We inspect and repair process plant, and we build our own remote tools. For our test bay we want a snake-like arm with a turning base, a chain of bends and a gripper, to learn how to work behind pipes before we order field versions.

1. One arm this year, and no series after it.
2. Seven bends in one vertical plane, each at least 50° both ways. The base turns at least 135° both ways.
3. The fingertips reach at least 1.2 m from the base's centre line. The level arm clears a wall 900 mm high that stands 0.5 m in front of that line.
4. It holds 5 kg, centred between the finger pads, with the arm straight and level, for as long as we like. Each bend moves at 15°/s and the base at 30°/s. The fingers open to at least 90 mm.
5. With the gripper shut, the last 300 mm passes through an opening 130 mm square.
6. It bolts to four M16 T-slot nuts in our floor, evenly spaced on a 310 mm circle. It weighs less than 130 kg, for our hoist.
7. Our cabinet holds the controller and the motor amplifiers, and gives 48 V at 1.5 kW, 24 V and 5 V. After an emergency stop or a power cut, the arm holds its load where it is.
8. It reports the angle of every bend, and lets us see when the arm leans on something.
9. Dry indoor air, 10 to 35 °C, little dust.
10. One fitter changes any drive unit within an hour, without taking the arm off its base.
11. Materials, bought parts and outside work stay under €120,000. We are a small machining and fitting shop with no cylindrical grinder, and one fitter will build it.

**Design reasoning**

**What the 5 kg asks of seven bends**

The worst case is the arm straight and level. I take links 133 mm long, so the load hangs 6 × 133 + 240 = 1,038 mm from the first bend. It alone asks 5 × 9.81 × 1.038 = 51 N·m there. With an arm of about 13.5 kg (estimate), the first bend needs about 93 N·m and the last 13.5 N·m.

The 130 mm opening is the other hard limit. It rules on where the motors can go.

**Where the motors go, and how the pull gets out**

| Option | At the brief's limits | Result |
|---|---|---|
| An actuator at each bend | An 80 W unit is 202 mm long and weighs 2 kg. It can't lie across a hand that passes 130 mm, and six of them add 55 N·m at the root | Out |
| One rope pair per bend, with no effect on the others | The root rope pulls 93/0.036 = 2.6 kN and its drive needs 78 N·m on a 30 mm drum radius | Out: big, unequal drives |
| Coupled ropes: each turns round every earlier joint | The lifting ropes that pass a joint add their torque, so 600 N each is enough | Chosen |
| Links as closed tubes | The pulley stack can't be threaded in from the side, and rope ends are hidden | Out |
| Links as pairs of plates on posts | Flat milling, and ropes are in reach | Chosen |

Ropes only pull, so seven bends take fourteen, and two more close the gripper. That makes sixteen equal drives. Buying one type suits the budget. They stand four high and two deep on both sides of a box under the head, which also lifts the first bend to 1,148 mm, over the wall.

**Sixteen equal winches**

Each drive gives 18 N·m rated and 27 N·m peak. On a drum of 30 mm radius that is 600 and 900 N. Galvanised 2.4 mm cable breaks at 4,450 N, 4.9 times the peak. The smallest pulley is 50 mm at the rope, about 21 rope diameters.

Each rope takes a full turn round a free pulley at every joint it passes, so its lever stays the same whichever way the joint bends. The groove is 8 mm wide: two strands fill 4.8 mm and the turn has 3.2 mm to walk. With 1% lost at each pulley:

| Bend | Needs, N·m (estimate) | Gives, rated | Shaft, mm |
|---|---|---|---|
| 1 | 93 | 145 | 25 |
| 2 | 75 | 120 | 25 |
| 3 | 58 | 86 | 20 |
| 4 | 44 | 68 | 20 |
| 5 | 33 | 44 | 17 |
| 6 | 23 | 29 | 17 |
| 7 | 13.5 | 14.5 | 17 |

The hardest-worked single rope is the last: 13.5/(0.026 × 0.93) = 558 N.

With all bends moving at 15°/s, the seventh rope runs at 0.262 × 209 = 55 mm/s. A drum at 30 rpm gives 94 mm/s.

**Joints that carry rope pull, not just load**

If both ropes of every pair reach their peak, each first pivot bearing carries (14 × 900 + 2 × 540)/2 = 6.8 kN. A 6205 takes 7.8 kN static. The third bend is closest: (10 × 900 + 2 × 540)/2 = 5.04 kN, which the losses at the pulleys bring down to 4.9, against 5.0 in a 6004.

Bent to 60°, the first shaft slopes between 7 and 8 minutes of arc in its bearings; deep groove ball bearings take 10 at most. A 20 mm shaft would slope more than twice that. We have no grinder, so the shafts are bought hardened and ground, then turned only at their ends.

Each link is 16 mm narrower than the one before, so the plates nest. Lifting ropes change sides from link to link, so that they don't bend the arm sideways.

**A gripper that doesn't bend the wrist**

One closing rope runs over the joints and one under, so equal pulls cancel in the arm. Springs open the hand, and two gears keep the cranks in step. Shut, the cranks share 14.6 N·m, so each finger presses with 7.3/0.055 = 133 N. With the hand pointing down, 5 kg then needs a friction of 49/(2 × 133) = 0.18, which rubber gives.

**The turning base**

The arm tilts the swivel with 93 + 18.5 × 9.81 × 0.266 = 141 N·m. On a crossed roller bearing of 85 mm pitch that counts as 2 × 141/0.085 = 3.3 kN, and the weight above adds about 0.4 kN, against 29.5 kN static. A 250 W motor and a 100:1 strain wave reducer give 50 N·m rated and 100 peak. With about 20 kg·m² to turn (estimate), 50 N·m gives 2.5 rad/s², so 30°/s is reached in 0.2 s.

The motor hangs inside the column, which is clamped by six tie rods. Evenly spaced, these would stand 84 − 8 = 76 mm clear of each other, too little for the motor's 90 mm flange. So two of them stand 80° apart, which leaves 108 − 8 = 100 mm, and between them the column has an opening 100 mm wide and 170 mm high. In its weakest direction the column keeps 63% of its bending stiffness there: the arm slopes it by 141 × 0.238/(69·10⁹ × 2.0·10⁻⁵) = 0.00002 rad, or 0.03 mm at the fingertips. In turning, a tube slit over those 170 mm would twist by 100 × 0.17/(26·10⁹ × 1.75·10⁻⁷) = 0.0037 rad at the drive's peak, or 5 mm at the fingertips. The closed rings above and under the opening make the column stiffer than that.

**One-off pieces for a mill and a lathe**

| Pieces | Material | Process and what it asks |
|---|---|---|
| Foot | S235 | Laser-cut, sawn and turned, then welded; the collar's spigot has 0.3 mm play for distortion |
| Column, collar, cap | 6061 | Turned; short spigots centre them; the column's opening is milled |
| Box, head, link and hand plates | 6061 | Flat milling; edge holes drilled in a jig |
| Pulleys, drums, joint caps | 6061 | Turned; keyways and hexagons broached |
| Joint shafts | Hardened shaft steel | Ground stock, ends turned, keyseat milled |
| Drum shafts, hub, gears | C45 | Turned; gears hobbed |
| Crank shafts | 42CrMo4 | Hexagon bar, journals turned |
| Tension beams | 7075 | Milled and bored |
| Posts, keepers, spacers | Stainless 303 | Bar, faced to length; spacers turned |
| Cover, shelf, socket panel | 5052 | Laser-cut flat |

Steel for the motor plates and turntable would add 3.4 litres × 5.15 kg = 18 kg and use up the hoist's allowance. Four joint sizes serve seven joints, which saves set-ups.

**Feeling the load, and the wiring**

Each rope passes a guide pulley on a small bending beam with strain gauges, so a change in pull shows contact. A potentiometer in each joint's far cap gives the angle. Four equal boards on the rear wall gather the drives' leads. Two conduits plug in under the turntable and loop on the floor to take up the swivel.

**Building and servicing**

The foot is bolted down, then column, swivel, box and drives go on. The arm is built lying on its side, from hand to root, and lowered in with the head. Ropes are threaded after that, from the arm to the drums, so one can be changed with the arm whole.

To change a drive, the fitter rests the arm, takes off the rear cover and the outer lead clamp, pulls the plug, cuts the tie and draws four M5 screws. A lip in the motor plate keeps the drum shaft in place. 
The swivel's motor comes out through the column's opening. Its brake goes with it, so the fitter also ties the rested arm against turning. Then the socket panel comes off, the motor's two plugs are pulled and its four M6 screws drawn, the far two from the foot with a ball-ended bit on a long bar. With its wave generator the motor is 204 mm long: it drops into the 224 mm between adapter and collar, and tips out top first. The next one goes in with fresh grease and gasket.

**Check against the brief**

| Need | Verdict |
|---|---|
| 1. One arm | Met: no piece needs a mould or die |
| 2. Bends, base | Met for each bend by itself: ±60° at the first, ±55° at the others; with all of them bent fully one way, the arm meets its own head or winch box first. Base ±150° |
| 3. Reach, wall | Met: 1,329 mm with the fingers open, the shortest case; about 980 mm under the open fingers, sag included |
| 4. 5 kg | To be tested: with a thin object the last bend needs about 13.8 of its 14.5 N·m, before any pull in the opposing ropes. That leaves its own opposing rope 0.7/0.026 = 27 N; if it needs more to stay taut, the last driving pulleys must grow |
| 4. Speeds, opening | Speeds met by calculation; fingers open 100 mm |
| 5. Opening | Met: 116 × 98 mm |
| 6. Floor, mass | Bolts met. Mass to be weighed: planned at 100 kg, pieces now add up to about 114 |
| 7. Supply | Met with one drive of each pair lifting at its rated pull: (7 × 2.1 + 2 × 1.26 + 6.5) × 48 = 1.1 kW. All seventeen motors would take 1.8 kW at rated current and 2.9 kW at peak, so the controller must limit them to 30 A together, or 1.44 kW, and put the arm on its brakes if a move asks for more. That limit isn't in the model yet |
| 7. Holding | To be tested; every drive has a spring brake, whose holding torque has still to be specified: at least 600 × 0.03 = 18 N·m at the drum, for a rope at its full rated pull |
| 8. Angles, contact | To be tested |
| 9. Environment | To be tested at 35 °C; the open links suit dry air with little dust |
| 10. Drive change | To be timed for all seventeen drives. Each comes out with the arm on its base; the swivel's motor, with its 90 mm flange, passes between tie rods that stand 100 mm clear of each other |
| 11. Cost | Not costed; equal drives, flat plates, stock shafting and four joint sizes serve it. Quotes for materials, bought parts and outside work must be added up before anything is ordered |

Weak spots I accept:
- At the very fingertips, the last bend holds only about 4.4 kg continuously.
- The ropes stretch: 5 kg lowers the level hand by about 70 mm (estimate), which the controller must take out from the joint angles.
- The medium and small pivot bearings have little left at full peak, and the third bend's pass only by the assumed losses. So the controller must be set to keep both ropes of a pair from peaking together.
- Moving one bend means moving every rope that passes it.

design.py (build123d, millimetres) builds the pieces and their assembly, and ends with product, the parts list, where each made piece names the folder of its shop programs. Its other words: bodies: what moves as one, the first standing still; joins: how the copies of a body hold; joints: a tree, each at 0 in the pose drawn; loops: pins that close a linkage; couples: gears, screws, belts and cables; springs: their two ends; cables: drawn only; order: each copy with the way it comes from, and how far; show: about six seconds of the product at work; stands: false if it is held, hung or bolted down; mounted: what a wall, door or bench holds; yearly: how many are made in a year; spec: the ratings, loads, sizes and flows of such a product; drives: what moves each axis; tools: tool points with their payload. Part 1 of 4:

FILE: design.py
"""CT Arm I: a swivel, seven pitch joints and a gripper, worked by sixteen coupled tendons from drives in the base."""
import math
from collections import defaultdict

from build123d import *


# ---- screws and fits; every screw, stud and nut gets medium thread-locker, and the screws of the swivel's reducer and bearing are class 12.9
CLEAR = {3: 3.4, 4: 4.5, 5: 5.5, 6: 6.6, 8: 9, 16: 17.5}
THREAD_PITCH = {3: 0.5, 4: 0.7, 5: 0.8, 6: 1, 8: 1.25}
SINK = 2.24  # countersink over screw diameter, ISO 10642
LEAD = 0.5  # lead-in chamfer
PLAY, REDUCER_PLAY, COLUMN_PLAY, WELDED_PLAY = 0.04, 0.02, 0.1, 0.3  # come off a spigot's diameter; those that centre the strain wave set are finished to their measured bores
PRESS, PIN_PRESS = 0.01, 0.02  # come off the seat of a bearing, which also gets retaining compound, and of a pin
PIN_SLIP = 0.02  # on the hole of a piece that comes off its pins
DOWEL_D = 6

# ---- foot and column
FLANGE_D, FLANGE_T, FLANGE_BORE = 360, 16, 226
FLOOR_PCD, FLOOR_BOLTS, FLOOR_BOLT_L, FLOOR_WASHER_T = 310, 4, 45, 3  # M16, into the floor's T-slot nuts
FOOT_D, FOOT_WALL, FOOT_TOP = 245, 8, 232
RING_D, RING_T, RING_BORE, RING_RELIEF = 256, 16, 100, 216
FOOT_TUBE_L = FOOT_TOP - RING_T - FLANGE_T
GUSSET_W, GUSSET_H, GUSSET_T, GUSSET_NOSE = 46, 110, 10, 10
PORT_ANGLE, PORT_FACE, PORT_Z, PORT_W = 170, 110.5, (32, 206), 76  # the flat and the hand hole behind the socket panel
PANEL_W, PANEL_T, PANEL_GAP, PORT_PLAY = 104, 3, 1, 0.4
PANEL_SCREWS = [(y, z) for y in (-46, 46) for z in (44, 194)]
INLINE_L, INLINE_WALL, INLINE_PLACES = 16, 1, {"Motor": (29, 146, 10), "Encoder": (-29, 152, 6), "Switch": (-29, 94, 8)}  # the swivel's sockets on the panel's back, and their pins
PORTS = ((56, 25), (93, 25), (134, 32), (178, 40))  # height and thread, pitch 1.5: two conduits, the power and the signal socket
PORT_DEPTH = 10 - PANEL_T  # their threads stand that far into the foot
PANEL_EARTH, EARTH_STUD_Z, EARTH_STUD_L, EARTH_STUD_FLANGE = (28, 76), 120, 12, (5.5, 1)  # the panel's earth screw, and a stud in the foot across from the hand hole
COLLAR_D, COLLAR_H, COLLAR_BORE, COLLAR_ROOM, COLLAR_WEB = 216, 49, 90, 150, 20
COLLAR_PCD, COLLAR_SCREWS = 126, 8
COLUMN_D, COLUMN_WALL, COLUMN_L, COLUMN_SEAT = 210, 10, 238, 194
SPIGOT = 4
TIE_PCD, TIE_L, TIE_THREAD_L, TIE_SINK, TIE_SINK_D = 168, 280, 26, 11, 20
TIE_ANGLES = (0, 50, 100, 150, 230, 310)  # every nut comes under the turntable's access hole within the swivel's range, and the swivel's motor passes between the last two rods
OPENING_W, OPENING_Z, OPENING_ROUND = 100, (30, 200), 15  # in the column's -y side, between those two rods
COLUMN_Z = FOOT_TOP + COLLAR_H
TOP_H, TOP_ROUND = 26, 12
TOP_Z = COLUMN_Z + COLUMN_L + TOP_H

# ---- swivel, heights from the column cap's top face
SWIVEL_RANGE = 150
CROSS_D, CROSS_OD, CROSS_B, CROSS_PITCH, CROSS_INNER_PCD, CROSS_OUTER_PCD, CROSS_SCREWS, CROSS_SINK = 55, 120, 15, 85, 65, 105, 8, 5.4  # bolted crossed roller bearing
SPLINE_D, SPLINE_W, SPLINE_PCD, SPLINE_SCREWS = 85, 10, 75, 12  # strain wave cup set, size 25
CUP_D, CUP_L, CUP_BOSS, CUP_BOSS_T, CUP_BORE, CUP_PCD, CUP_SCREWS = 63.5, 21.8, 40, 5.3, 20, 30, 8
WAVE_HUB, WAVE_L, WAVE_BORE, WAVE_KEY = 25, 15.2, 11, 4
END_WASHER = (4.3, 16, 1.2)  # holds the wave generator against the motor shaft's shoulder
CUP_Z, CUP_THREAD_L, CROSS_THREAD_L = -18, 10, 13
CUP_SHIM = 0.2  # a diamond-coated shim, friction 0.4: the flexspline's eight M4 then hold 220 N m
SPLINE_Z = CUP_Z - CUP_L
BOSS_D, BOSS_Z, CUP_ROOM, CROSS_RELIEF = 120, -57, 66, 92
ADAPTER_T, ADAPTER_PCD = 12, 108
SERVO_D, SERVO_L, SERVO_FLANGE, SERVO_FLANGE_T, SERVO_PILOT, SERVO_PCD = 76, 170, 90, 8, 70, 100
HUB_D, HUB_T, HUB_PILOT, CLAMP_T = 78, 7, 50, 3
STOP_R, STOP_PIN, STOP_W, STOP_DEPTH, STOP_ANGLE = 68, 8, 9, 8, 156
SWITCH_ANGLE, SWITCH_GAP, SWITCH_L, SWITCH_NUT_T = 154, 1, 40, 4  # two switches see the stop pin between the range's end and the stop, a third at home
STOP_END = 0.5 - STOP_DEPTH

# ---- motor box
BOX_Z = TOP_Z + HUB_T
BOX_REAR, BOX_FRONT, BOX_HALF, BOX_TOP = -125, 105, 98, 1082
MOTOR_PLATE_T, TABLE_T, WALL_T = 12, 20, 10
DECK_Z = BOX_Z + TABLE_T
MOTOR_PLATE_OUTLINE = ((BOX_REAR, BOX_Z), (BOX_FRONT, BOX_Z), (BOX_FRONT, 1000), (90, BOX_TOP), (-90, BOX_TOP), (BOX_REAR, 975))
PEEP_AT, PEEP_SIZE = (-60, 996), (60, 28)
ROWS, COLUMN_X = (935, 835, 735, 635), 52
TABLE_SCREWS_X, TABLE_DOWELS_X = (-100, -40, 20, 80), (-116, 96)
WALL_TOP, WALL_SCREWS_Z = 960, (630, 785, 940)
TIE_PLATE_Z, TIE_SCREWS_Z = (755, 843), (770, 800)
LAP_SCREWS = [(x, 1064) for x in (-69, -23, 23, 69)]
LAP_DOWELS = [(x, 1036) for x in (-52, 52)]
CENTRE_T, CENTRE_HALF, CENTRE_TOP, CENTRE_SCREWS_X, NOSE_Z, NOSE_SCREWS_Z = 15, 72, 955, (-52, 52), (765, 805), (775, 795)
CENTRE_WINDOW, CENTRE_DOWELS_X = (44, 70), (-41, 41)
TABLE_DOWEL_L = 20  # half of it in the turntable

# ---- wiring, with depths from the rear wall's back
DRIVE_LEAD = 7  # motor 2 x 0.5 mm2 in a screen, brake 2 x 0.25, and the encoder's three twisted pairs in a screen of their own
TRUNK = 8  # two from each board: 10 x 0.5 mm2 in a screen, and 17 twisted pairs in a screen
COLUMN_LEADS = {"Motor": 8, "Encoder": 5, "Switch": 3}  # the swivel motor's has 6 x 0.75 mm2, the brake's pair and a screen, up to the power socket
CONDUIT_D, LOOM, HARNESS, THIN_LEAD, EARTH_LEAD = 24, 13, 3, 2, 4
BEND, SQUEEZE = 3, 0.2  # a lead's least bend radius over its diameter; what a clamp or clip takes off that diameter
BOARD_W, BOARD_L, BOARD_T, BOARD_Y, BOARDS_Z, STANDOFF = 56, 140, 1.6, 52, (885, 710), 10
PLUG_Z, PLUG_H, PLUG_L, UPRIGHT_Z, UPRIGHT_H, UPRIGHT_L = BOARD_T + 3.7, 8.3, 8, BOARD_T + 6.1, 4.5, 2  # Micro-Fit 3.0, JST PUD and JST PH plugs, where they stand out of their headers
DRIVE_PLUG_PITCH, SIGNAL_PLUG_W = 24, 35
DRIVE_PLUGS = [(BOARD_W / 2, n * DRIVE_PLUG_PITCH) for n in (1.5, 0.5, -0.5, -1.5)]  # on the board
GAUGE_PLUGS = [(x, y) for y in (63, -63) for x in (8, -8)]
POT_PLUG = (-22, -46)
TRUNK_PLUGS = [(-BOARD_W / 2, y) for y in (42, -14)]  # power, signals
POWER_PEGS, SIGNAL_PEGS = (4.6, 10.7, 3), (2.4, 33.8, 1.65)  # from the edge, apart, and diameter: Micro-Fit 3.0 headers of 12 pins, JST PUD of 34
BOARD_HOLES = [(x, y) for x in (-23.5, 23.5) for y in (-65.5, 65.5)]
LEAD_CLAMP_T, LEAD_CLAMP_Z, LEAD_CLAMP_SINK, LEAD_CLAMP_SINK_D = 16, (640, 955), 8, 8  # two bars on each motor plate's rear edge grip its eight leads, and carry the cover
LEAD_CLAMP_SCREWS_Z = [z + s * DRIVE_PLUG_PITCH for z in BOARDS_Z for s in (-1, 1)]
COVER_T, COVER_OFF, COVER_Z, COVER_SCREWS_Z, COVER_THREAD_L = 2, 2 * LEAD_CLAMP_T, (635, 960), (650, 797, 945), 8
CABLE_TIE_W, CABLE_TIE_T, CABLE_TIE_AT = 4.8, 1.2, 118  # holds a drive's lead to its motor, that far from the plate
P_CLIP_W, P_CLIP_T, P_CLIP_REACH = 10, 1.2, {HARNESS: 9.5, TRUNK: 12}  # from the screw to the cable
BUNDLE_BORE, BUNDLE_FLOOR, WALL_CLIP_Y, DUCT_DEPTH = 11, 1.9, 40, 29  # clips keep the gauges' leads off ropes and drums
BUNDLE_H = BUNDLE_FLOOR + BUNDLE_BORE / 2
TRUNK_LANES, TRUNK_CLIP_Z, TRUNK_STANDOFF = (10.5, 19), 797, 18  # from the middle; power lies on the wall, signals over it
SHELF_T, SHELF_Y, SHELF_DEPTH, SHELF_LAP, SHELF_SCREWS_Y, SHELF_THREAD_L = 4, (-80, 30), 100, 18, (-70, -26, 20), 10  # under the turntable's rear edge
SHELF_SOCKETS_Y, SHELF_SOCKETS_DEPTH, RING_NUT_T = (-52, 0), 72, 5  # power and signals
SOCKET_FLATS, SOCKET_BACK_D, SOCKET_BACK, SOCKET_NOSE = 44, 38, 10, 21  # a shelf socket's flange and back shell, and its lengths over and under the shelf's top face
CABLE_PLUG_D, CABLE_PLUG_L, CABLE_PLUG_RING, CABLE_PLUG_SEAT = 32, 55, 18, 22  # on the conduits' upper ends
BOND_Y, WALL_EARTH, LUG_T, LUG_AXIS, LUG_END, EARTH_NUT_T = -58, (-76, 622), 0.8, 3.3, 16, 3.2

# ---- tendon drive
DRIVE_STEPS = ((78, 48), (66, 138), (62, 176))  # diameter and end of gear case, motor, brake and encoder cover
DRIVE_SEAMS, DRIVE_SEAM_W = (20, 34), 2  # on each side of the gear case's bright ring
DRIVE_FLANGE, DRIVE_FLANGE_T = 80, 8  # screwed on from outside, so that a drive is changed by itself
DRIVE_PILOT, DRIVE_PCD, DRIVE_SHAFT, DRIVE_COLLAR, DRIVE_END, DRIVE_KEY = 50, 94, 14, 8, 36, 5
DRIVE_CONE, DRIVE_TIP = (22, 197), 202  # the cover runs out in a cone, with the lead's boot on its point
DRIVE_TORQUE, DRIVE_PEAK = 18, 27  # N m: 600 and 900 N in the rope, which breaks at 4,450
PULLEY_YIELD = 0.99  # the share of a tendon's pull that is left after a pulley
DRUM_HEX, JOURNAL_D, JOURNAL_L = 22, 12, 7
DRUM_FLOAT, DRUM_END_GAP = 2.5, 1.5  # to the motor plate's inner face, and to the drive's collar, which turns with the shaft and stops it first
CATCH_D, CATCH_T = 23, 6  # the motor plate's lip, which holds a drum shaft while its drive is out
DRUM_SHAFT_L = BOX_HALF + MOTOR_PLATE_T - DRIVE_COLLAR - CENTRE_T / 2 - DRUM_END_GAP
DRUM_R, DRUM_FLANGE_R, DRUM_CHEEK, DRUM_BARREL, DRUM_THICK, DRUM_HUB_D = 30, 38, 2, 15, 8, 38
DRUM_L = DRUM_CHEEK + DRUM_BARREL + DRUM_THICK
DRUM_SCREW = DRUM_L - DRUM_THICK / 2  # from the drum's thin flange
DRUM_EXIT, DRUM_NEAREST, DRUM_FARTHEST, DRUM_TURNS = 5, 9, 66, 4  # at least two and a half of the turns stay on the drum
DRUM_HOLES = [(20.5, angle, 11) for angle in (45, 135, 180, 225, 270, 315)]  # radius, angle and diameter
ROPE, ROPE_HOLE = 2.4, 3  # galvanised aircraft cable 3/32 in, 7 x 19
NIPPLE_D, NIPPLE_L, NIPPLE_ANGLE, NIPPLE_FLOOR = 6, 10, 18, 5  # a swaged stop, and the notch that it lies in
ROPE_STOP_D, ROPE_STOP_L, ROPE_STOP_SINK_D, ROPE_STOP_SINK = 6, 6, 6.5, 5  # the stop on the rope's other end, and its seat in the drum

# ---- head
SHOULDER = (266, 1148)
CHEEK_T, NOSE_R = 10, 44
HEAD_HALF = BOX_HALF - CHEEK_T
CHEEK_CORNER = (-50, 1208)
CHEEK_FOOT = ((-102, 1025), (50, 1025), (80, 998), (116, 998))
CHEEK_WINDOW = ((100, 1171), (194, 1167), (192, 1072))
TOP_PLATE_L, TOP_PLATE_T, TOP_PLATE_START, TOP_PLATE_SUNK, TOP_SCREWS = 246, 8, 8, 8, (20, 123, 226)
GUIDE_R, GUIDE_Z, GUIDE_PIN, GUIDE_KEEPERS = 25, 1070, 6, (150, 120)  # the keepers' angles at the front and the rear row
BEAM_W, BEAM_H, BEAM_L, FORK_W, FORK_L, BEAM_EYE_X, BEAM_EYE_D, BEAM_SCREWS = 14, 16, 81.5, 8, 31, 42, 10, (60, 76)
BAR_X, BAR_W, BAR_T, BAR_SCREWS, BAR_DOWELS, BAR_DOWEL_L = GUIDE_R, 64, 20, (-14, 14), (-26, 26), 16
BAR_Z = GUIDE_Z - BEAM_H / 2 - BAR_T
BUNDLE_Z, BUNDLE_CLIPS_X = BAR_Z - 8, (20, -68)
WINDOW_CLIP, CHEEK_CLIPS = (210, 1112), ((150, 1075), (112, BUNDLE_Z))  # where the harness is held on the far cheek: outside, and inside round the front guide pulleys

# ---- arm; joints and links count from 1 at the head
LINK_L, PLATE_T, STEP = 133, 6, 8
SLOPE = {0: 0, 1: -39, 2: -19, 3: 27, 4: 61, 5: 38, 6: 14, 7: -12}  # each link from the horizontal
END_R = {1: 40, 2: 40, 3: 38, 4: 36, 5: 33, 6: 30, 7: 28}  # the plates' ends at each joint
SIZE = {1: "Shoulder", 2: "Large", 3: "Medium", 4: "Medium", 5: "Small", 6: "Small", 7: "Small"}
SWING = {k: 60 if k == 1 else 55 for k in SIZE}
ROPE_R = {"Shoulder": 36, "Large": 35, "Medium": 30, "Small": 26}
CAP_R = {"Shoulder": 37, "Large": 37, "Medium": 33, "Small": 27}
PIN_R = {"Shoulder": 32, "Large": 31, "Medium": 27, "Small": 22}  # circle of the stop pin
PIN_D, PIN_L, PIN_PLAY, PIN_THREAD = {"Shoulder": 6, "Large": 6, "Medium": 6, "Small": 5}, 20, 0.5, {6: 4, 5: 3}  # hardened stop pins, tapped for a puller
LIGHTENING, LIGHTENING_HOLES = {"Shoulder": (26.5, 10), "Large": (26, 10), "Medium": (22.5, 8), "Small": (19, 7)}, 10  # circle and diameter
WINDOW_L, WINDOW_ROUND, POST_D, POST_INSET, POST_THREAD_L = 52, 4, 8, 6, 9
SHAFT_D = {"Shoulder": 25, "Large": 25, "Medium": 20, "Small": 17}  # the rated load bends none by more than 8 minutes of arc in its bearings
SHAFT_PLAY, SHAFT_SHORT = 0.01, 0.7  # g6
KEY_W, KEY_L, KEYSEAT_DEPTH, KEYWAY_DEPTH = 5, 12, 3, 2.3  # DIN 6885; the one size on all shafts, since thin bearing rings bridge the keyseat
PIVOT = {"Shoulder": 6205, "Large": 6005, "Medium": 6004, "Small": 6003}  # static 7.8, 6.55, 5.0 and 3.25 kN, against 6.8, 5.8, 4.9 and 3.1 with both ropes of every pair at their peak
PIVOT_D, PIVOT_B = {"Shoulder": 52, "Large": 47, "Medium": 42, "Small": 35}, {"Shoulder": 15, "Large": 12, "Medium": 12, "Small": 10}
PIVOT_PROUD = {"Shoulder": 4, "Large": 5, "Medium": 5, "Small": 4}  # the bearing is pressed that deep into its cap, up to a shoulder, and slides into the plate
PIVOT_SHOULDER = {"Shoulder": 46, "Large": 42, "Medium": 37, "Small": 31}
ON_SHAFT = {25: "Large", 20: "Medium", 17: "Small"}  # what is threaded on a shaft goes by the shaft's diameter
IDLER, IDLER_D, IDLER_B = {25: 6805, 20: 6804, 17: 6803}, {25: 37, 20: 32, 17: 26}, {25: 7, 20: 7, 17: 5}  # the transfer pulleys' bearings
SPACER_D, PIVOT_SPACER_D, SPACER_PLAY, PIVOT_SPACER_L = {25: 28.5, 20: 23.5, 17: 19.8}, {25: 32, 20: 27, 17: 22.5}, 0.1, 2
SHIM_D, SHIM_T = {25: 35, 20: 28, 17: 24}, 1  # DIN 988, on the near side of a link
WASHER_T, WASHER_PLAY, WASHER_H = {25: 0.4, 20: 0.3, 17: 0.25}, 0.3, 1.2  # in the shim's place on the far side, a wave washer takes up the widths' tolerances and preloads both pivot bearings
PILOT_D, PILOT_PLAY, DRIVING_L = {25: 36, 20: 30, 17: 26}, 0.02, 12.5  # a driving pulley's hub in its link plate, and its length with the hub
PULLEY_SCREW_R, PULLEY_WEB, PULLEY_SINK_D = {25: 26, 20: 22, 17: 18.5}, 4, 8
PULLEY_DOWEL, PULLEY_DOWEL_L, PULLEY_DOWEL_ANGLE = 5, 12, 50
PULLEY_PITCH, PULLEY_W, PULLEY_RIM, GROOVE_W = 10, 9.4, 3, 3
WRAP_W = 8  # two strands, and 3.2 for the turn to walk, which lasts until the curled arm meets its own head
KEEPER_D, KEEPER_GAP, KEEPER_ANGLE, KEEPER_SEAT, KEEPER_PLAY = 4, 0.5, 30, 4, 0.1  # rods over the pulleys' rims keep a slack rope in its groove
CAP_T, CAP_ROOM, CAP_DEPTH, CAP_EDGE, CAP_SCREW_ANGLES = 12, 27.6, 11, 4.5, (0, 100, 260)
CAP_PIN_PLAY, CAP_PIN_DEPTH = 0.2, 7  # the stop pin's outer end clocks the cap
NOTCH_W, NOTCH_DEPTH, NOTCH_ANGLE, POT_SOCKET_H, POT_SOCKET_L, POT_PLUG_L = 6, 9, 140, 3.5, 8, 3
STUB_D, STUB_FLAT, STUB_FLAT_L, STUB_END = 5.97, 2, 6, CAP_DEPTH - 0.2  # the shaft's ends, which the caps' floors shut in; the far one turns the potentiometer
POT_D, POT_T, POT_HOLE, POT_PAD_T = 27, 5, 10.2, 0.6  # it floats on a pad of foam tape, and so follows its shaft
POT_TAB_R, POT_TAB_L = 17.5, 6  # the terminal tab in the cap's notch, from which a three-core lead runs to the socket
POT_SPRING_W, POT_SPRING_T, POT_SPRING_SEAT, POT_SPRING_BITE = 2.8, 0.1, 3.8, 0.15  # a leaf in the rotor holds flat against flat with 5 N
CLIP_X = 84
HARNESS_LOOPS = {1: (8, 70), 2: (10, 44), 3: (12, 20), 4: (12, 32), 5: (28, 54), 6: (28, 54)}  # under the plates' ends, and out from their faces: slack for each joint's whole swing

# ---- hand
HAND_OUTLINE = ((102, 28), (120, 49), (153, 49), (166, 32))
HAND_POSTS = (42, 78)
CRANK_AT, ROCKER_OFFSET, CRANK_L, CRANK_ANGLE = (140, 18), (-16, 22), 55, 40
GRIP_RANGE = (-21.6, 41.6)  # 100 open, with the cranks 28 degrees short of their dead centre, to shut
ARM_T, ARM_R, ARM_END_R, KNUCKLE_PIN = 5, 9, 7, 6
FINGER_T, FINGER_L, FINGER_FACE, FINGER_TIP, KNUCKLE_R = 20, 99, -14.4, 3, 8
FINGER_TOE = 0.4  # degrees: the pads meet at their tips first, and lie flat once the links' play is taken up
FINGER_WINDOW = ((13, -8), (75, -8), (13, 12))
PAD_L, PAD_T = 98, 2
CRANK_HEX, CRANK_JOURNAL = 10, 8  # 250 MPa at the limit current, with the hand wide open and the part at its tips
BUSH_D, BUSH_L, BUSH_FLANGE_D, BUSH_FLANGE_T = 10, 5.5, 15, 1
GEAR_MODULE, GEAR_TEETH, GEAR_W, GEAR_HUB_D, GEAR_BACKLASH = 1, 36, 12, 16, 0.08
GEAR_L = FINGER_T + 0.4
GRIP_R, GRIP_RIM, GRIP_W, SLEEVE_D, SLEEVE_BORE = 25, 3.6, 6.5, 13.5, 11.7
GRIP_SHIM = (12, 18, 0.5)  # keeps the pulley off the rocker's arm
GRIP_NOTCH, GRIP_FLOOR = (-10, 147), 19  # from the rope's stop round past the rocker's shaft
GRIP_KEEPER, GRIP_KEEPER_D, GRIP_KEEPER_L = (27.25, -20), 1, 6  # radius and angle of a pin across the groove, under which the rope is threaded
GRIP_SHARE = 0.6  # the amplifiers of the gripper's two drives are limited to this share of the others' current
SPRING_D, SPRING_WIRE, SPRING_Y = 9, 1.4, 27  # they pull 53 N with the hand open and 82 N with it shut
SPRING_AT, SPRING_CRANK, SPRING_TORQUE = (42, 10), (13, 80), 2  # on the hand plate; radius and angle on the pulley; N m of both, shut
ANCHOR_D, ANCHOR_L, ANCHOR_NECK, ANCHOR_TIP = 4, 12, 2.8, 2  # the springs' necked pins
HEX_PLAY = 0.05  # in the hand it is filled with retaining compound


def inner(k):
    """From the arm's middle to the inner faces of link k."""
    return HEAD_HALF - STEP * k


def outer(k):
    """From the middle to the faces that carry the caps of joint k."""
    return BOX_HALF if k == 1 else inner(k - 1) + PLATE_T


def plane(j, k):
    """From the middle to the two tendons of link j where they cross joint k; 8 is the gripper. They step outward from joint to joint, as their turns do."""
    return inner(k) - PULLEY_PITCH * (j - k + 0.5)


def guide_y(j):
    return max(plane(j, 1), BEAM_W / 2 + 1)


def drum_y(j):
    """From the middle to a drum's thin flange."""
    return min(max(guide_y(j) - DRUM_EXIT, DRUM_NEAREST), DRUM_FARTHEST)


def post_offset(k):
    return (ROPE_R[SIZE[k]] + ROPE_R[SIZE[k + 1]]) / 2 - POST_INSET


def post_places(k):
    return [(x, 0) for x in HAND_POSTS] if k == 7 else [(LINK_L / 2, s * post_offset(k)) for s in (1, -1)]


def shaft_half(k):
    return outer(k) + PIVOT_PROUD[SIZE[k]] - SHAFT_SHORT


def driving_w(shaft):
    """A driving pulley reaches as far from its groove's middle as a transfer pulley's bearing does."""
    return (PULLEY_PITCH + IDLER_B[shaft]) / 2


def pulley_spacer_l(shaft):
    return PULLEY_PITCH - IDLER_B[shaft]


def sized(size, name):
    return name if size == "Small" else f"{size} {name.lower()}"


CRANK_HALF = inner(7) - BUSH_FLANGE_T - 0.1
SLEEVE_L = CRANK_HALF - GEAR_L / 2 - ARM_T
GRIP_L = SLEEVE_L - GRIP_SHIM[2]
GRIP_Y = CRANK_HALF - GRIP_L
CRANK_SHAFTS = [(CRANK_AT[0] + dx, s * (CRANK_AT[1] + dy)) for dx, dy in ((0, 0), ROCKER_OFFSET) for s in (1, -1)]
CENTRE_SPACER_L = 2 * (PULLEY_PITCH - STEP) - 0.05  # one more at each joint; nothing clamps a stack, so its bearings' widths only add to its end float
DRIVES_AT = [(x, z) for z in ROWS for x in (COLUMN_X, -COLUMN_X)]  # tendon pairs 1 to 8


# ---------------------------------------------------------------- geometry
def polar(r, angle, centre=(0, 0)):
    return (centre[0] + r * math.cos(math.radians(angle)), centre[1] + r * math.sin(math.radians(angle)))


def circle_of(pcd, count, start=0, centre=(0, 0)):
    return [polar(pcd / 2, start + 360 * i / count, centre) for i in range(count)]


def heading(a, ra, b, rb):
    """The direction of the tangent from circle a to circle b; a positive radius lies to the right of it."""
    return math.degrees(math.atan2(b[1] - a[1], b[0] - a[0]) + math.asin((rb - ra) / math.dist(a, b)))


def chamfered(corners):
    """The points of an outline whose corners (r, z, chamfer) may be broken."""
    points = []
    for i, corner in enumerate(corners):
        for other in (corners[i - 1], corners[(i + 1) % len(corners)]) if len(corner) > 2 else (None,):
            share = corner[2] / math.dist(corner[:2], other[:2]) if other else 0
            points.append(tuple(corner[n] + (share and (other[n] - corner[n]) * share) for n in (0, 1)))
    return points


def half_section(corners):
    return Plane.XZ * Face(Wire.make_polygon(chamfered(corners)))


def ring_section(bore, d, length, edge=0.2):
    return [(bore / 2, 0, edge), (d / 2, 0, edge), (d / 2, length, edge), (bore / 2, length, edge)]


def rounded(points, radius):
    with BuildSketch() as sketch:
        Polygon(*points, align=None)
        fillet(sketch.vertices(), radius)
    return sketch.sketch


def oblong(w, h, radius, centre=(0, 0)):
    with BuildSketch() as sketch:
        with Locations(centre):
            RectangleRounded(w, h, radius) if 2 * radius < min(w, h) else SlotOverall(w, h)
    return sketch.sketch


def hexagon(flats, turn=0):
    return [polar(flats / math.sqrt(3), turn + 60 * i) for i in range(6)]


def prism(points, z=0):
    return Plane.XY.offset(z) * Face(Wire.make_polygon(points))


def tapered_bar(r0, r1, length):
    """Two round ends joined by tangents."""
    normal = heading((0, 0), r0, (length, 0), r1) + 90
    with BuildSketch() as sketch:
        with BuildLine():
            ThreePointArc(polar(r0, normal), (-r0, 0), polar(r0, -normal))
            Line(polar(r0, -normal), polar(r1, -normal, (length, 0)))
            ThreePointArc(polar(r1, -normal, (length, 0)), (length + r1, 0), polar(r1, normal, (length, 0)))
            Line(polar(r1, normal, (length, 0)), polar(r0, normal))
        make_face()
    return sketch.sketch


def arc_slot(centre, r, half_angle, width):
    """A slot about the centre's -x side."""
    with BuildSketch() as sketch:
        SlotArc(Edge.make_three_point_arc(*[polar(r, 180 + a, centre) for a in (-half_angle, 0, half_angle)]), width)
    return sketch.sketch


def rim_notch(floor, rim, angles, radius):
    """A sector out of a pulley's rim; a rope's swaged stop bears on its radial wall, so that the rope leaves it unbent."""
    with BuildSketch() as sketch:
        with BuildLine():
            for r in (floor, rim + 5):
                ThreePointArc(*[polar(r, a) for a in (angles[0], sum(angles) / 2, angles[1])])
            for a in angles:
                Line(polar(floor, a), polar(rim + 5, a))
        make_face()
        fillet(sketch.vertices().filter_by(lambda v: math.hypot(v.X, v.Y) < rim), radius)
    return sketch.sketch


def holes(points, z, d, depth=None, sink=0, way=-1):
    """Holes from the face at z, downward or (way = 1) upward; sink is the diameter of a 90 degree countersink."""
    with Locations(*[Location((x, y, z), (0 if way < 0 else 180, 0, 0)) for x, y in points]):
        if sink:
            CounterSinkHole(d / 2, sink / 2, depth, 90)
        else:
            Hole(d / 2, depth)


def tap_depths(d):
    """Thread and drill depth of a blind tapped hole."""
    return 3 * d, 3 * d + 3 * THREAD_PITCH[d]


def tapped(places, d, depth=None):
    """Blind tapped holes, each a point and the way that it goes in: the thread, and the tap drill beyond it."""
    thread = depth or tap_depths(d)[0]
    with Locations(*[Plane(at, z_dir=way).location for at, way in places]):
        Cylinder(d / 2, thread, align=UP, mode=Mode.SUBTRACT)
        Cylinder((d - THREAD_PITCH[d]) / 2, thread + 3 * THREAD_PITCH[d], align=UP, mode=Mode.SUBTRACT)


def blind(places, d, depth):
    """Blind plain holes, each a point and the way that it goes in."""
    with Locations(*[Plane(at, z_dir=way).location for at, way in places]):
        Cylinder(d / 2, depth, align=UP, mode=Mode.SUBTRACT)


def on_face(points, z, way=-1):
    return [((x, y, z), (0, 0, way)) for x, y in points]


def in_sides(xs, half, z):
    return [((x, s * half, z), (0, -s, 0)) for s in (-1, 1) for x in xs]


UP = (Align.CENTER, Align.CENTER, Align.MIN)
DOWN = (Align.CENTER, Align.CENTER, Align.MAX)


# ---------------------------------------------------------------- foot and column
def make_foot_flange():
    with BuildPart() as part:
        Cylinder(FLANGE_D / 2, FLANGE_T, align=UP)
        Hole(FLANGE_BORE / 2)
        holes(circle_of(FLOOR_PCD, FLOOR_BOLTS), FLANGE_T, CLEAR[16])
    return part.part


def hand_hole():
    """Its x runs up the tube."""
    return oblong(PORT_Z[1] - PORT_Z[0], PORT_W, 8, (sum(PORT_Z) / 2 - FLANGE_T, 0))


PANEL_HOLES = [((PORT_FACE, y, z - FLANGE_T), (-1, 0, 0)) for y, z in PANEL_SCREWS]


def make_foot_tube():
    """Its hand hole faces +x."""
    with BuildPart() as part:
        Cylinder(FOOT_D / 2, FOOT_TUBE_L, align=UP)
        Hole(FOOT_D / 2 - FOOT_WALL)
        with Locations((PORT_FACE, 0, PORT_Z[0] - FLANGE_T)):
            Box(FOOT_D, FOOT_D, PORT_Z[1] - PORT_Z[0], align=(Align.MIN, Align.CENTER, Align.MIN), mode=Mode.SUBTRACT)
        extrude(Plane((PORT_FACE, 0, 0), x_dir=(0, 0, 1), z_dir=(-1, 0, 0)) * hand_hole(), FOOT_WALL, dir=(-1, 0, 0), mode=Mode.SUBTRACT)
        blind(PANEL_HOLES, 5, 2 * FOOT_WALL)
    return part.part


def panel_outline():
    return oblong(PANEL_W, PORT_Z[1] - PORT_Z[0] - 2 * PANEL_GAP, 4, (0, sum(PORT_Z) / 2))


def make_socket_panel():
    """Wired on the bench with both conduits; the swivel's leads are plugged in at its back before it goes on"""
    with BuildPart() as part:
        extrude(panel_outline(), PANEL_T)
        for z, size in PORTS:
            holes([(0, z)], PANEL_T, size + PORT_PLAY)
        holes(PANEL_SCREWS, PANEL_T, CLEAR[5])
        holes([PANEL_EARTH], PANEL_T, CLEAR[4])
    return part.part


FOOT_RING = [(RING_RELIEF / 2, -SPIGOT), (FOOT_D / 2 - FOOT_WALL - 0.5, -SPIGOT, 1), (FOOT_D / 2 - FOOT_WALL - 0.5, 0), (RING_D / 2, 0), (RING_D / 2, RING_T, 2),
             (RING_BORE / 2, RING_T, 1), (RING_BORE / 2, RING_T / 2), (RING_BORE / 2 + 2, RING_T / 2), (RING_BORE / 2 + 2, 0), (RING_RELIEF / 2, 0)]


def make_foot_ring():
    with BuildPart() as part:
        revolve(half_section(FOOT_RING), Axis.Z)
        holes(circle_of(COLLAR_PCD, COLLAR_SCREWS), RING_T, 8)
    return part.part


GUSSET = [(0, 0), (GUSSET_W, 0), (GUSSET_W, GUSSET_NOSE), (GUSSET_NOSE, GUSSET_H), (0, GUSSET_H)]


def make_gusset():
    with BuildPart() as part:
        extrude(prism(GUSSET), GUSSET_T)
    return part.part


COLLAR = [(COLLAR_BORE / 2, -SPIGOT, LEAD), ((RING_BORE - WELDED_PLAY) / 2, -SPIGOT, LEAD), ((RING_BORE - WELDED_PLAY) / 2, 0), (COLLAR_D / 2, 0, 1), (COLLAR_D / 2, COLLAR_H, 2), ((COLUMN_SEAT - COLUMN_PLAY) / 2, COLLAR_H),
          ((COLUMN_SEAT - COLUMN_PLAY) / 2, COLLAR_H + SPIGOT, 1), (COLLAR_ROOM / 2, COLLAR_H + SPIGOT, LEAD), (COLLAR_ROOM / 2, COLLAR_WEB), (COLLAR_BORE / 2, COLLAR_WEB, 1)]
TIES_AT = [polar(TIE_PCD / 2, angle) for angle in TIE_ANGLES]


def make_collar():
    with BuildPart() as part:
        revolve(half_section(COLLAR), Axis.Z)
        holes(circle_of(COLLAR_PCD, COLLAR_SCREWS), COLLAR_WEB, CLEAR[8])
        tapped(on_face(TIES_AT, COLLAR_H + SPIGOT), 8, TIE_THREAD_L)
    return part.part


COLUMN = [(COLUMN_SEAT / 2, 0, LEAD), (COLUMN_D / 2, 0, LEAD), (COLUMN_D / 2, COLUMN_L, LEAD), (COLUMN_SEAT / 2, COLUMN_L, LEAD), (COLUMN_SEAT / 2, COLUMN_L - 2 * SPIGOT),
          (COLUMN_D / 2 - COLUMN_WALL, COLUMN_L - 2 * SPIGOT), (COLUMN_D / 2 - COLUMN_WALL, 2 * SPIGOT), (COLUMN_SEAT / 2, 2 * SPIGOT)]


def make_column():
    """The swivel's motor is changed through its opening, which has its edges broken"""
    with BuildPart() as part:
        revolve(half_section(COLUMN), Axis.Z)
        extrude(Plane.XZ * oblong(OPENING_W, OPENING_Z[1] - OPENING_Z[0], OPENING_ROUND, (0, sum(OPENING_Z) / 2)), COLUMN_D, dir=(0, -1, 0), mode=Mode.SUBTRACT)
    return part.part


COLUMN_CAP = [(SPLINE_D / 2, BOSS_Z, LEAD), (BOSS_D / 2, BOSS_Z, LEAD), (BOSS_D / 2, -TOP_H - SPIGOT), ((COLUMN_SEAT - COLUMN_PLAY) / 2, -TOP_H - SPIGOT, 1), ((COLUMN_SEAT - COLUMN_PLAY) / 2, -TOP_H), (COLUMN_D / 2, -TOP_H, LEAD),
              (COLUMN_D / 2, 0), (CROSS_OD / 2, 0, LEAD), (CROSS_OD / 2, -CROSS_B), (CROSS_RELIEF / 2, -CROSS_B), (CROSS_RELIEF / 2, -CROSS_B - 2), (CUP_ROOM / 2, -CROSS_B - 2, LEAD), (CUP_ROOM / 2, SPLINE_Z), (SPLINE_D / 2, SPLINE_Z)]
SWITCHES = [polar(STOP_R, 180 + s * SWITCH_ANGLE) for s in (1, -1, 0)]


def make_column_cap():
    """The swivel's housing: the sealed crossed roller bearing above, the reducer's circular spline below, and liquid gasket on the joints of the grease room between them."""
    with BuildPart() as part:
        revolve(half_section(COLUMN_CAP), Axis.Z)
        fillet(part.edges().group_by(Axis.Z)[-1].sort_by(SortBy.RADIUS)[-1], TOP_ROUND)
        extrude(arc_slot((0, 0), STOP_R, STOP_ANGLE, STOP_W), STOP_DEPTH, dir=(0, 0, -1), mode=Mode.SUBTRACT)
        holes(SWITCHES, 0, 8)
        with Locations(*TIES_AT):
            CounterBoreHole(CLEAR[8] / 2, TIE_SINK_D / 2, TIE_SINK)
        tapped(on_face(circle_of(CROSS_OUTER_PCD, CROSS_SCREWS), -CROSS_B), 5, CROSS_THREAD_L)
        tapped(on_face(circle_of(SPLINE_PCD, SPLINE_SCREWS), SPLINE_Z, 1), 4)
        tapped(on_face(circle_of(ADAPTER_PCD, 4), BOSS_Z, 1), 5)
    return part.part


OUTPUT_HUB = [(0, CUP_Z - 3), ((CUP_BORE - REDUCER_PLAY) / 2, CUP_Z - 3, LEAD), ((CUP_BORE - REDUCER_PLAY) / 2, CUP_Z + CUP_SHIM), (CUP_BOSS / 2, CUP_Z + CUP_SHIM), (CUP_BOSS / 2, 1 - CROSS_B), (CROSS_D / 2 - 0.01, 1 - CROSS_B, 1), (CROSS_D / 2 - 0.01, 0),
              (HUB_D / 2, 0, LEAD), (HUB_D / 2, HUB_T, LEAD), ((HUB_PILOT - PLAY) / 2, HUB_T), ((HUB_PILOT - PLAY) / 2, HUB_T + 2 * SPIGOT, LEAD), (0, HUB_T + 2 * SPIGOT)]
HUB_SCREWS = circle_of(CROSS_INNER_PCD, CROSS_SCREWS, 180 / CROSS_SCREWS)


def make_output_hub():
    """Joins flexspline, bearing and turntable"""
    with BuildPart() as part:
        revolve(half_section(OUTPUT_HUB), Axis.Z)
        holes(HUB_SCREWS, HUB_T, CLEAR[5])
        tapped(on_face(circle_of(CUP_PCD, CUP_SCREWS), CUP_Z + CUP_SHIM, 1), 4, CUP_THREAD_L)
    return part.part


CLAMP_RING = ring_section(CUP_BORE, CUP_BOSS, CLAMP_T, 0.3)


def make_clamp_ring():
    with BuildPart() as part:
        revolve(half_section(CLAMP_RING), Axis.Z)
        holes(circle_of(CUP_PCD, CUP_SCREWS), CLAMP_T, CLEAR[4])
    return part.part


MOTOR_ADAPTER = [(SERVO_PILOT / 2, 0, LEAD), (BOSS_D / 2, 0, LEAD), (BOSS_D / 2, ADAPTER_T, LEAD), ((SPLINE_D - REDUCER_PLAY) / 2, ADAPTER_T), ((SPLINE_D - REDUCER_PLAY) / 2, ADAPTER_T + 2.5, LEAD), (SERVO_PILOT / 2, ADAPTER_T + 2.5)]


def make_motor_adapter():
    """Centres the swivel motor under the circular spline"""
    with BuildPart() as part:
        revolve(half_section(MOTOR_ADAPTER), Axis.Z)
        holes(circle_of(ADAPTER_PCD, 4), ADAPTER_T, CLEAR[5])
        holes(circle_of(SERVO_PCD, 4, 45), ADAPTER_T, 6)
    return part.part


# ---------------------------------------------------------------- motor box
TABLE_EDGE_HOLES = in_sides(TABLE_SCREWS_X, BOX_HALF, TABLE_T / 2)
TABLE_EDGE_DOWELS = in_sides(TABLE_DOWELS_X, BOX_HALF, TABLE_T / 2)
TABLE_FOOT_SCREWS, TABLE_FOOT_DOWELS = [(x, 0) for x in CENTRE_SCREWS_X], [(x, 0) for x in CENTRE_DOWELS_X]
TABLE_DOWEL_DEPTH = TABLE_DOWEL_L / 2 + 2
TABLE_SINK, TABLE_SINK_D, FOOT_SINK, FOOT_SINK_D = 5.5, 10, 7, 11
SHELF_SCREWS = [(BOX_REAR + SHELF_LAP / 2, y) for y in SHELF_SCREWS_Y]


def make_turntable():
    with BuildPart() as part:
        with Locations(((BOX_REAR + BOX_FRONT) / 2, 0)):
            Box(BOX_FRONT - BOX_REAR, 2 * BOX_HALF, TABLE_T, align=UP)
        holes([(0, 0)], 0, HUB_PILOT, sink=HUB_PILOT + 2 * LEAD, way=1)
        holes([(-STOP_R, 0)], 0, STOP_PIN - PIN_PRESS, way=1)
        holes([(TIE_PCD / 2, 0)], TABLE_T, TIE_SINK_D)  # for a socket on the tie nuts
        with Locations(*[(x, y, TABLE_T) for x, y in HUB_SCREWS]):
            CounterBoreHole(CLEAR[5] / 2, TABLE_SINK_D / 2, TABLE_SINK)
        holes(TABLE_FOOT_SCREWS, 0, CLEAR[6], way=1)
        holes(TABLE_FOOT_SCREWS, 0, FOOT_SINK_D, FOOT_SINK, way=1)
        tapped(TABLE_EDGE_HOLES, 6)
        tapped(on_face(SHELF_SCREWS, 0, 1), 5, SHELF_THREAD_L)
        holes(TABLE_FOOT_DOWELS, TABLE_T, DOWEL_D - PIN_PRESS)
        blind(TABLE_EDGE_DOWELS, DOWEL_D - PIN_PRESS, TABLE_DOWEL_DEPTH)
    return part.part


def drive_screws():
    return [p for at in DRIVES_AT for p in circle_of(DRIVE_PCD, 4, 45, at)]


WALL_SCREWS = [(BOX_REAR + WALL_T / 2, z) for z in WALL_SCREWS_Z]
TIE_SCREWS = [(BOX_FRONT - WALL_T / 2, z) for z in TIE_SCREWS_Z]
TABLE_SCREWS = [(x, BOX_Z + TABLE_T / 2) for x in TABLE_SCREWS_X]
TABLE_DOWELS = [(x, BOX_Z + TABLE_T / 2) for x in TABLE_DOWELS_X]


def lead_clamp_holes(hand=1):
    """In a motor plate's rear edge; hand is -1 for the far plate."""
    return [((BOX_REAR, hand * z, MOTOR_PLATE_T / 2), (1, 0, 0)) for z in LEAD_CLAMP_SCREWS_Z]


def peep_window():
    return oblong(*PEEP_SIZE, PEEP_SIZE[1] / 2, PEEP_AT)


def motor_plate_outline():
    return rounded(MOTOR_PLATE_OUTLINE, 3)


def make_motor_plate():
    """The near one. Its x and y are the robot's x and z, its top face is the outer one."""
    with BuildPart() as part:
        extrude(motor_plate_outline(), MOTOR_PLATE_T)
        extrude(peep_window(), MOTOR_PLATE_T, mode=Mode.SUBTRACT)
        holes(DRIVES_AT, MOTOR_PLATE_T, DRIVE_PILOT, MOTOR_PLATE_T - CATCH_T)
        chamfer(part.edges(Select.LAST).filter_by(GeomType.CIRCLE).group_by(Axis.Z)[-1], LEAD)
        holes(DRIVES_AT, 0, CATCH_D, sink=CATCH_D + 2 * LEAD, way=1)
        holes(drive_screws(), MOTOR_PLATE_T, 5)
        holes(WALL_SCREWS + TIE_SCREWS, MOTOR_PLATE_T, CLEAR[5])
        holes(TABLE_SCREWS + LAP_SCREWS, MOTOR_PLATE_T, CLEAR[6])
        holes(TABLE_DOWELS + LAP_DOWELS, MOTOR_PLATE_T, DOWEL_D + PIN_SLIP)
        tapped(lead_clamp_holes(), 4)
    return part.part


def make_far_motor_plate():
    near = make_motor_plate()
    with BuildPart() as part:
        add(near)
        mirror(about=Plane.XZ, mode=Mode.REPLACE)
    return part.part


CENTRE_OUTLINE = [(-CENTRE_HALF, DECK_Z), (CENTRE_HALF, DECK_Z), (CENTRE_HALF, CENTRE_TOP), (-CENTRE_HALF, CENTRE_TOP), (-CENTRE_HALF, NOSE_Z[1]),
                  (BOX_REAR + WALL_T, NOSE_Z[1]), (BOX_REAR + WALL_T, NOSE_Z[0]), (-CENTRE_HALF, NOSE_Z[0])]
CENTRE_EDGE_HOLES = [((x, DECK_Z, CENTRE_T / 2), (0, 1, 0)) for x in CENTRE_SCREWS_X] + [((BOX_REAR + WALL_T, z, CENTRE_T / 2), (1, 0, 0)) for z in NOSE_SCREWS_Z]
CENTRE_EDGE_DOWELS = [((x, DECK_Z, CENTRE_T / 2), (0, 1, 0)) for x in CENTRE_DOWELS_X]
SUPPORT_D, SUPPORT_B, SUPPORT_LIP = 24, 6, 21  # bearing 6901


def centre_windows():
    return [oblong(*CENTRE_WINDOW, 10, (0, z)) for z in (ROWS[0] - 20, *ROWS[1:])]


def centre_outline():
    return rounded(CENTRE_OUTLINE, 5.5)


def make_centre_plate():
    """Carries the far ends of all sixteen drum shafts"""
    with BuildPart() as part:
        extrude(centre_outline(), CENTRE_T)
        for window in centre_windows():
            extrude(window, CENTRE_T, mode=Mode.SUBTRACT)
        holes(DRIVES_AT, CENTRE_T, SUPPORT_LIP)
        for z, way in ((CENTRE_T, -1), (0, 1)):
            holes(DRIVES_AT, z, SUPPORT_D - PRESS, SUPPORT_B, SUPPORT_D + 2 * LEAD, way)
        tapped(CENTRE_EDGE_HOLES, 6)
        blind(CENTRE_EDGE_DOWELS, DOWEL_D + PIN_SLIP, TABLE_DOWEL_DEPTH)
    return part.part


BOARDS_AT = [(s * BOARD_Y, z) for s in (-1, 1) for z in BOARDS_Z]
STANDOFFS_AT = [(y + dx, z + dy) for y, z in BOARDS_AT for dx, dy in BOARD_HOLES]
WALL_EDGE_HOLES = [((s * BOX_HALF, z, WALL_T / 2), (-s, 0, 0)) for s in (-1, 1) for z in WALL_SCREWS_Z]
WALL_BOND_HOLE = [((BOND_Y, WALL_TOP, WALL_T / 2), (0, -1, 0))]
TRUNK_CLIP_SCREWS = [(s * (TRUNK_LANES[0] + P_CLIP_REACH[TRUNK]), TRUNK_CLIP_Z) for s in (-1, 1)]


def make_rear_wall():
    """The four boards stand on its back, where every plug is in reach. Its x and y are the robot's y and z, its top face looks forward"""
    with BuildPart() as part:
        with Locations((0, (DECK_Z + WALL_TOP) / 2)):
            Box(2 * BOX_HALF, WALL_TOP - DECK_Z, WALL_T, align=UP)
        holes(STANDOFFS_AT, WALL_T, 3)
        holes([*TRUNK_CLIP_SCREWS, WALL_EARTH], WALL_T, 4)
        holes([(0, z) for z in NOSE_SCREWS_Z], WALL_T, CLEAR[6])
        tapped(WALL_EDGE_HOLES, 5)
        tapped(WALL_BOND_HOLE, 4)
    return part.part


LEAD_GROOVES = [(z + y, 0) for z in BOARDS_Z for _, y in DRIVE_PLUGS]
LEAD_CLAMP_HOLES, LEAD_CLAMP_TAPS = [[((z, LEAD_CLAMP_T, MOTOR_PLATE_T / 2), (0, -1, 0)) for z in heights] for heights in (LEAD_CLAMP_SCREWS_Z, COVER_SCREWS_Z)]
LEAD_GROOVE_D = DRIVE_LEAD - SQUEEZE


def make_lead_clamp():
    """Two of them, face to face, squeeze the jackets of eight leads before these reach their plugs. Its x is the robot's z"""
    with BuildPart() as part:
        with Locations((LEAD_CLAMP_Z[0], 0)):
            Box(LEAD_CLAMP_Z[1] - LEAD_CLAMP_Z[0], LEAD_CLAMP_T, MOTOR_PLATE_T, align=Align.MIN)
        for z, way in ((MOTOR_PLATE_T, -1), (0, 1)):
            holes(LEAD_GROOVES, z, LEAD_GROOVE_D, MOTOR_PLATE_T / 2, LEAD_GROOVE_D + 2 * LEAD, way)
        blind(LEAD_CLAMP_HOLES, CLEAR[4], LEAD_CLAMP_T)
        blind(LEAD_CLAMP_HOLES, LEAD_CLAMP_SINK_D, LEAD_CLAMP_SINK)
        tapped(LEAD_CLAMP_TAPS, 4, COVER_THREAD_L)
    return part.part


COVER_SCREWS = [(s * (BOX_HALF + MOTOR_PLATE_T / 2), z) for s in (-1, 1) for z in COVER_SCREWS_Z]


def cover_outline():
    return oblong(2 * (BOX_HALF + MOTOR_PLATE_T), COVER_Z[1] - COVER_Z[0], 5, (0, sum(COVER_Z) / 2))


def make_board_cover():
    """Lies on the lead clamps, well off the leads, and has its edges broken"""
    with BuildPart() as part:
        extrude(cover_outline(), COVER_T)
        holes(COVER_SCREWS, COVER_T, CLEAR[4])
    return part.part


SHELF_SOCKETS = [((BOX_REAR - SHELF_SOCKETS_DEPTH, y), size) for y, (_, size) in zip(SHELF_SOCKETS_Y, PORTS[2:])]


def shelf_outline():
    return oblong(SHELF_DEPTH + SHELF_LAP, SHELF_Y[1] - SHELF_Y[0], 6, (BOX_REAR + (SHELF_LAP - SHELF_DEPTH) / 2, sum(SHELF_Y) / 2))

def make_socket_shelf():
    """Its two sockets are wired on the bench with the eight trunks. The conduits plug in from below, so a conduit is changed, or the turret lifted off, without drawing a pin"""
    with BuildPart() as part:
        extrude(shelf_outline(), SHELF_T)
        for at, size in SHELF_SOCKETS:
            holes([at], SHELF_T, size + PORT_PLAY)
        holes(SHELF_SCREWS, SHELF_T, CLEAR[5])
    return part.part


TIE_EDGE_HOLES = [((s * BOX_HALF, z, WALL_T / 2), (-s, 0, 0)) for s in (-1, 1) for z in TIE_SCREWS_Z]
TIE_BOND_HOLE = [((BOND_Y, TIE_PLATE_Z[1], WALL_T / 2), (0, -1, 0))]


def make_tie_plate():
    with BuildPart() as part:
        with Locations((0, sum(TIE_PLATE_Z) / 2)):
            Box(2 * BOX_HALF, TIE_PLATE_Z[1] - TIE_PLATE_Z[0], WALL_T, align=UP)
        tapped(TIE_EDGE_HOLES, 5)
        tapped(TIE_BOND_HOLE, 4)
    return part.part


SOCKET_DEPTH, KEYWAY_TO, KEYWAY_L, DRUM_SHAFT_R = 30, 9.3, 26, DRUM_HEX / 2 + 2
SOCKET_MOUTH, SOCKET_MOUTH_L = 14.4, 20.5  # only the last 6 of the drive's shaft fit the socket, so that it swivels like a coupling
DRUM_HEX_END = BOX_HALF - CENTRE_T / 2 - DRUM_FLOAT
DRUM_SHAFT = [(0, -JOURNAL_L), (JOURNAL_D / 2 - 0.005, -JOURNAL_L, LEAD), (JOURNAL_D / 2 - 0.005, 0), (7.5, 0), (7.5, 1), (DRUM_HEX / 2, 1), (DRUM_SHAFT_R, 2.2), (DRUM_SHAFT_R, DRUM_HEX_END),
              (DRUM_HEX / 2 - 0.1, DRUM_HEX_END), (DRUM_HEX / 2 - 0.1, DRUM_SHAFT_L, LEAD), (SOCKET_MOUTH / 2, DRUM_SHAFT_L, LEAD), (SOCKET_MOUTH / 2, DRUM_SHAFT_L - SOCKET_MOUTH_L + LEAD),
              (DRIVE_SHAFT / 2, DRUM_SHAFT_L - SOCKET_MOUTH_L), (DRIVE_SHAFT / 2, DRUM_SHAFT_L - SOCKET_DEPTH), (0, DRUM_SHAFT_L - SOCKET_DEPTH)]


def make_drum_shaft():
    """A hexagon between the drive's keyed shaft and the centre plate's bearing. Its round end stands in the motor plate's lip, which its corners can't pass"""
    with BuildPart() as part:
        revolve(half_section(DRUM_SHAFT), Axis.Z)
        extrude(prism(hexagon(DRUM_HEX), -JOURNAL_L), DRUM_SHAFT_L + JOURNAL_L, mode=Mode.INTERSECT)
        with Locations((KEYWAY_TO / 2, 0, DRUM_SHAFT_L)):
            Box(KEYWAY_TO, DRIVE_KEY, KEYWAY_L, align=DOWN, mode=Mode.SUBTRACT)
    return part.part


DRUM = [(DRUM_HEX / 2, 0), (DRUM_FLANGE_R, 0, LEAD), (DRUM_FLANGE_R, DRUM_CHEEK), (DRUM_R - ROPE / 2, DRUM_CHEEK), (DRUM_R - ROPE / 2, DRUM_CHEEK + DRUM_BARREL), (DRUM_FLANGE_R, DRUM_CHEEK + DRUM_BARREL),
        (DRUM_FLANGE_R, DRUM_L, LEAD), (DRUM_HEX / 2, DRUM_L)]
DRUM_SET_HOLE = [((0, DRUM_FLANGE_R, DRUM_SCREW), (0, -1, 0))]
ROPE_HOLE_R = DRUM_R + 0.5


def make_drum():
    """The rope goes out through the thick flange, and the stop that is then pressed on it is drawn back into a counterbore; it holds the peak pull without the dead turns"""
    with BuildPart() as part:
        revolve(half_section(DRUM), Axis.Z)
        extrude(prism(hexagon(DRUM_HEX + HEX_PLAY)), DRUM_L, mode=Mode.SUBTRACT)
        for r, angle, size in DRUM_HOLES:
            holes([polar(r, angle)], DRUM_L, size)
        holes([(ROPE_HOLE_R, 0)], DRUM_L, ROPE_HOLE, DRUM_THICK + 1)
        holes([(ROPE_HOLE_R, 0)], DRUM_L, ROPE_STOP_SINK_D, ROPE_STOP_SINK)
        blind(DRUM_SET_HOLE, 5, DRUM_FLANGE_R)
        blind(DRUM_SET_HOLE, CLEAR[5], DRUM_FLANGE_R - DRUM_HUB_D / 2)
    return part.part


def make_winch_board():
    """Gathers four drives and amplifies their four gauge bridges; one of the four also takes the potentiometers"""
    with BuildPart() as part:
        extrude(oblong(BOARD_W, BOARD_L, 2), BOARD_T)
        holes(BOARD_HOLES, BOARD_T, 3.2)
        for (x, y), (inset, apart, d) in zip(DRIVE_PLUGS + TRUNK_PLUGS, 5 * [POWER_PEGS] + [SIGNAL_PEGS]):
            holes([(x - math.copysign(inset, x), y + s * apart / 2) for s in (1, -1)], BOARD_T, d)
    return part.part


# ---------------------------------------------------------------- head
TOP_SLOPE = heading(CHEEK_CORNER, 0, SHOULDER, NOSE_R)
TOP_PLATE_AT = polar(TOP_PLATE_SUNK + TOP_PLATE_T, TOP_SLOPE - 90, polar(TOP_PLATE_START, TOP_SLOPE, CHEEK_CORNER))
CHEEK_TOP_SCREWS = [polar(TOP_PLATE_T / 2, TOP_SLOPE + 90, polar(x, TOP_SLOPE, TOP_PLATE_AT)) for x in TOP_SCREWS]
CHEEK_BAR_SCREWS, CHEEK_BAR_DOWELS = [[(BAR_X + x, BAR_Z + BAR_T / 2) for x in xs] for xs in (BAR_SCREWS, BAR_DOWELS)]


def cap_screws(k, centre=(0, 0)):
    return [polar(CAP_R[SIZE[k]] - CAP_EDGE, a, centre) for a in CAP_SCREW_ANGLES]


def cut_pivot(k, centre, t):
    """The outer half of joint k in a plate: the bearing's H7 bore, the stop pin's hole and the cap's tapped holes"""
    size = SIZE[k]
    holes([centre], t, PIVOT_D[size], sink=PIVOT_D[size] + 2 * LEAD)
    holes([polar(PIN_R[size], 180, centre)], t, PIN_D[size] - PIN_PRESS)
    holes(cap_screws(k, centre), t, 3)


def guide_x(j):
    """The guide pulleys stand straight above the outer sides of their drums."""
    return math.copysign(COLUMN_X + DRUM_R, DRIVES_AT[j - 1][0]) + GUIDE_R


def keeper_radius(rope_r):
    return rope_r + PULLEY_RIM + KEEPER_GAP + KEEPER_D / 2


CHEEK_KEEPERS = [polar(keeper_radius(GUIDE_R), angle, (guide_x(j), GUIDE_Z)) for j, angle in enumerate(GUIDE_KEEPERS, 1)]


def cheek_outline():
    top = polar(NOSE_R, TOP_SLOPE + 90, SHOULDER)
    chin = polar(NOSE_R, heading(CHEEK_FOOT[-1], 0, SHOULDER, -NOSE_R) - 90, SHOULDER)
    with BuildSketch() as sketch:
        with BuildLine():
            Polyline(top, CHEEK_CORNER, *CHEEK_FOOT, chin)
            ThreePointArc(chin, polar(NOSE_R, 0, SHOULDER), top)
        make_face()
        fillet(sketch.vertices().filter_by(lambda v: v.X < CHEEK_FOOT[-1][0] + 1), 12)
    return sketch.sketch


def cheek_window():
    return rounded(CHEEK_WINDOW, 8)


def make_near_cheek():
    """Its x and y are the robot's x and z, its top face is the outer one."""
    with BuildPart() as part:
        extrude(cheek_outline(), CHEEK_T, dir=(0, 0, 1))
        extrude(cheek_window(), CHEEK_T, dir=(0, 0, 1), mode=Mode.SUBTRACT)
        cut_pivot(1, SHOULDER, CHEEK_T)
        holes(LAP_SCREWS, CHEEK_T, 6)
        holes(LAP_DOWELS, CHEEK_T, DOWEL_D - PIN_PRESS)
        holes(CHEEK_BAR_DOWELS, CHEEK_T, DOWEL_D + PIN_SLIP)
        blind(on_face(CHEEK_KEEPERS, 0, 1), KEEPER_D + KEEPER_PLAY, KEEPER_SEAT)
        holes(CHEEK_TOP_SCREWS, CHEEK_T, CLEAR[4], sink=4 * SINK)
        holes(CHEEK_BAR_SCREWS, CHEEK_T, CLEAR[6], sink=6 * SINK)
    return part.part


HARNESS_SCREWS = [polar(P_CLIP_REACH[HARNESS], way, at) for at, way in zip((WINDOW_CLIP, *CHEEK_CLIPS), (90, 0, -90))]


def make_far_cheek():
    near = make_near_cheek()
    with BuildPart() as part:
        add(near)
        holes(HARNESS_SCREWS, CHEEK_T, 4)
        mirror(about=Plane.XZ, mode=Mode.REPLACE)
    return part.part


TOP_EDGE_HOLES = in_sides(TOP_SCREWS, HEAD_HALF, TOP_PLATE_T / 2)


def make_top_plate():
    with BuildPart() as part:
        Box(TOP_PLATE_L, 2 * HEAD_HALF, TOP_PLATE_T, align=(Align.MIN, Align.CENTER, Align.MIN))
        tapped(TOP_EDGE_HOLES, 4)
    return part.part
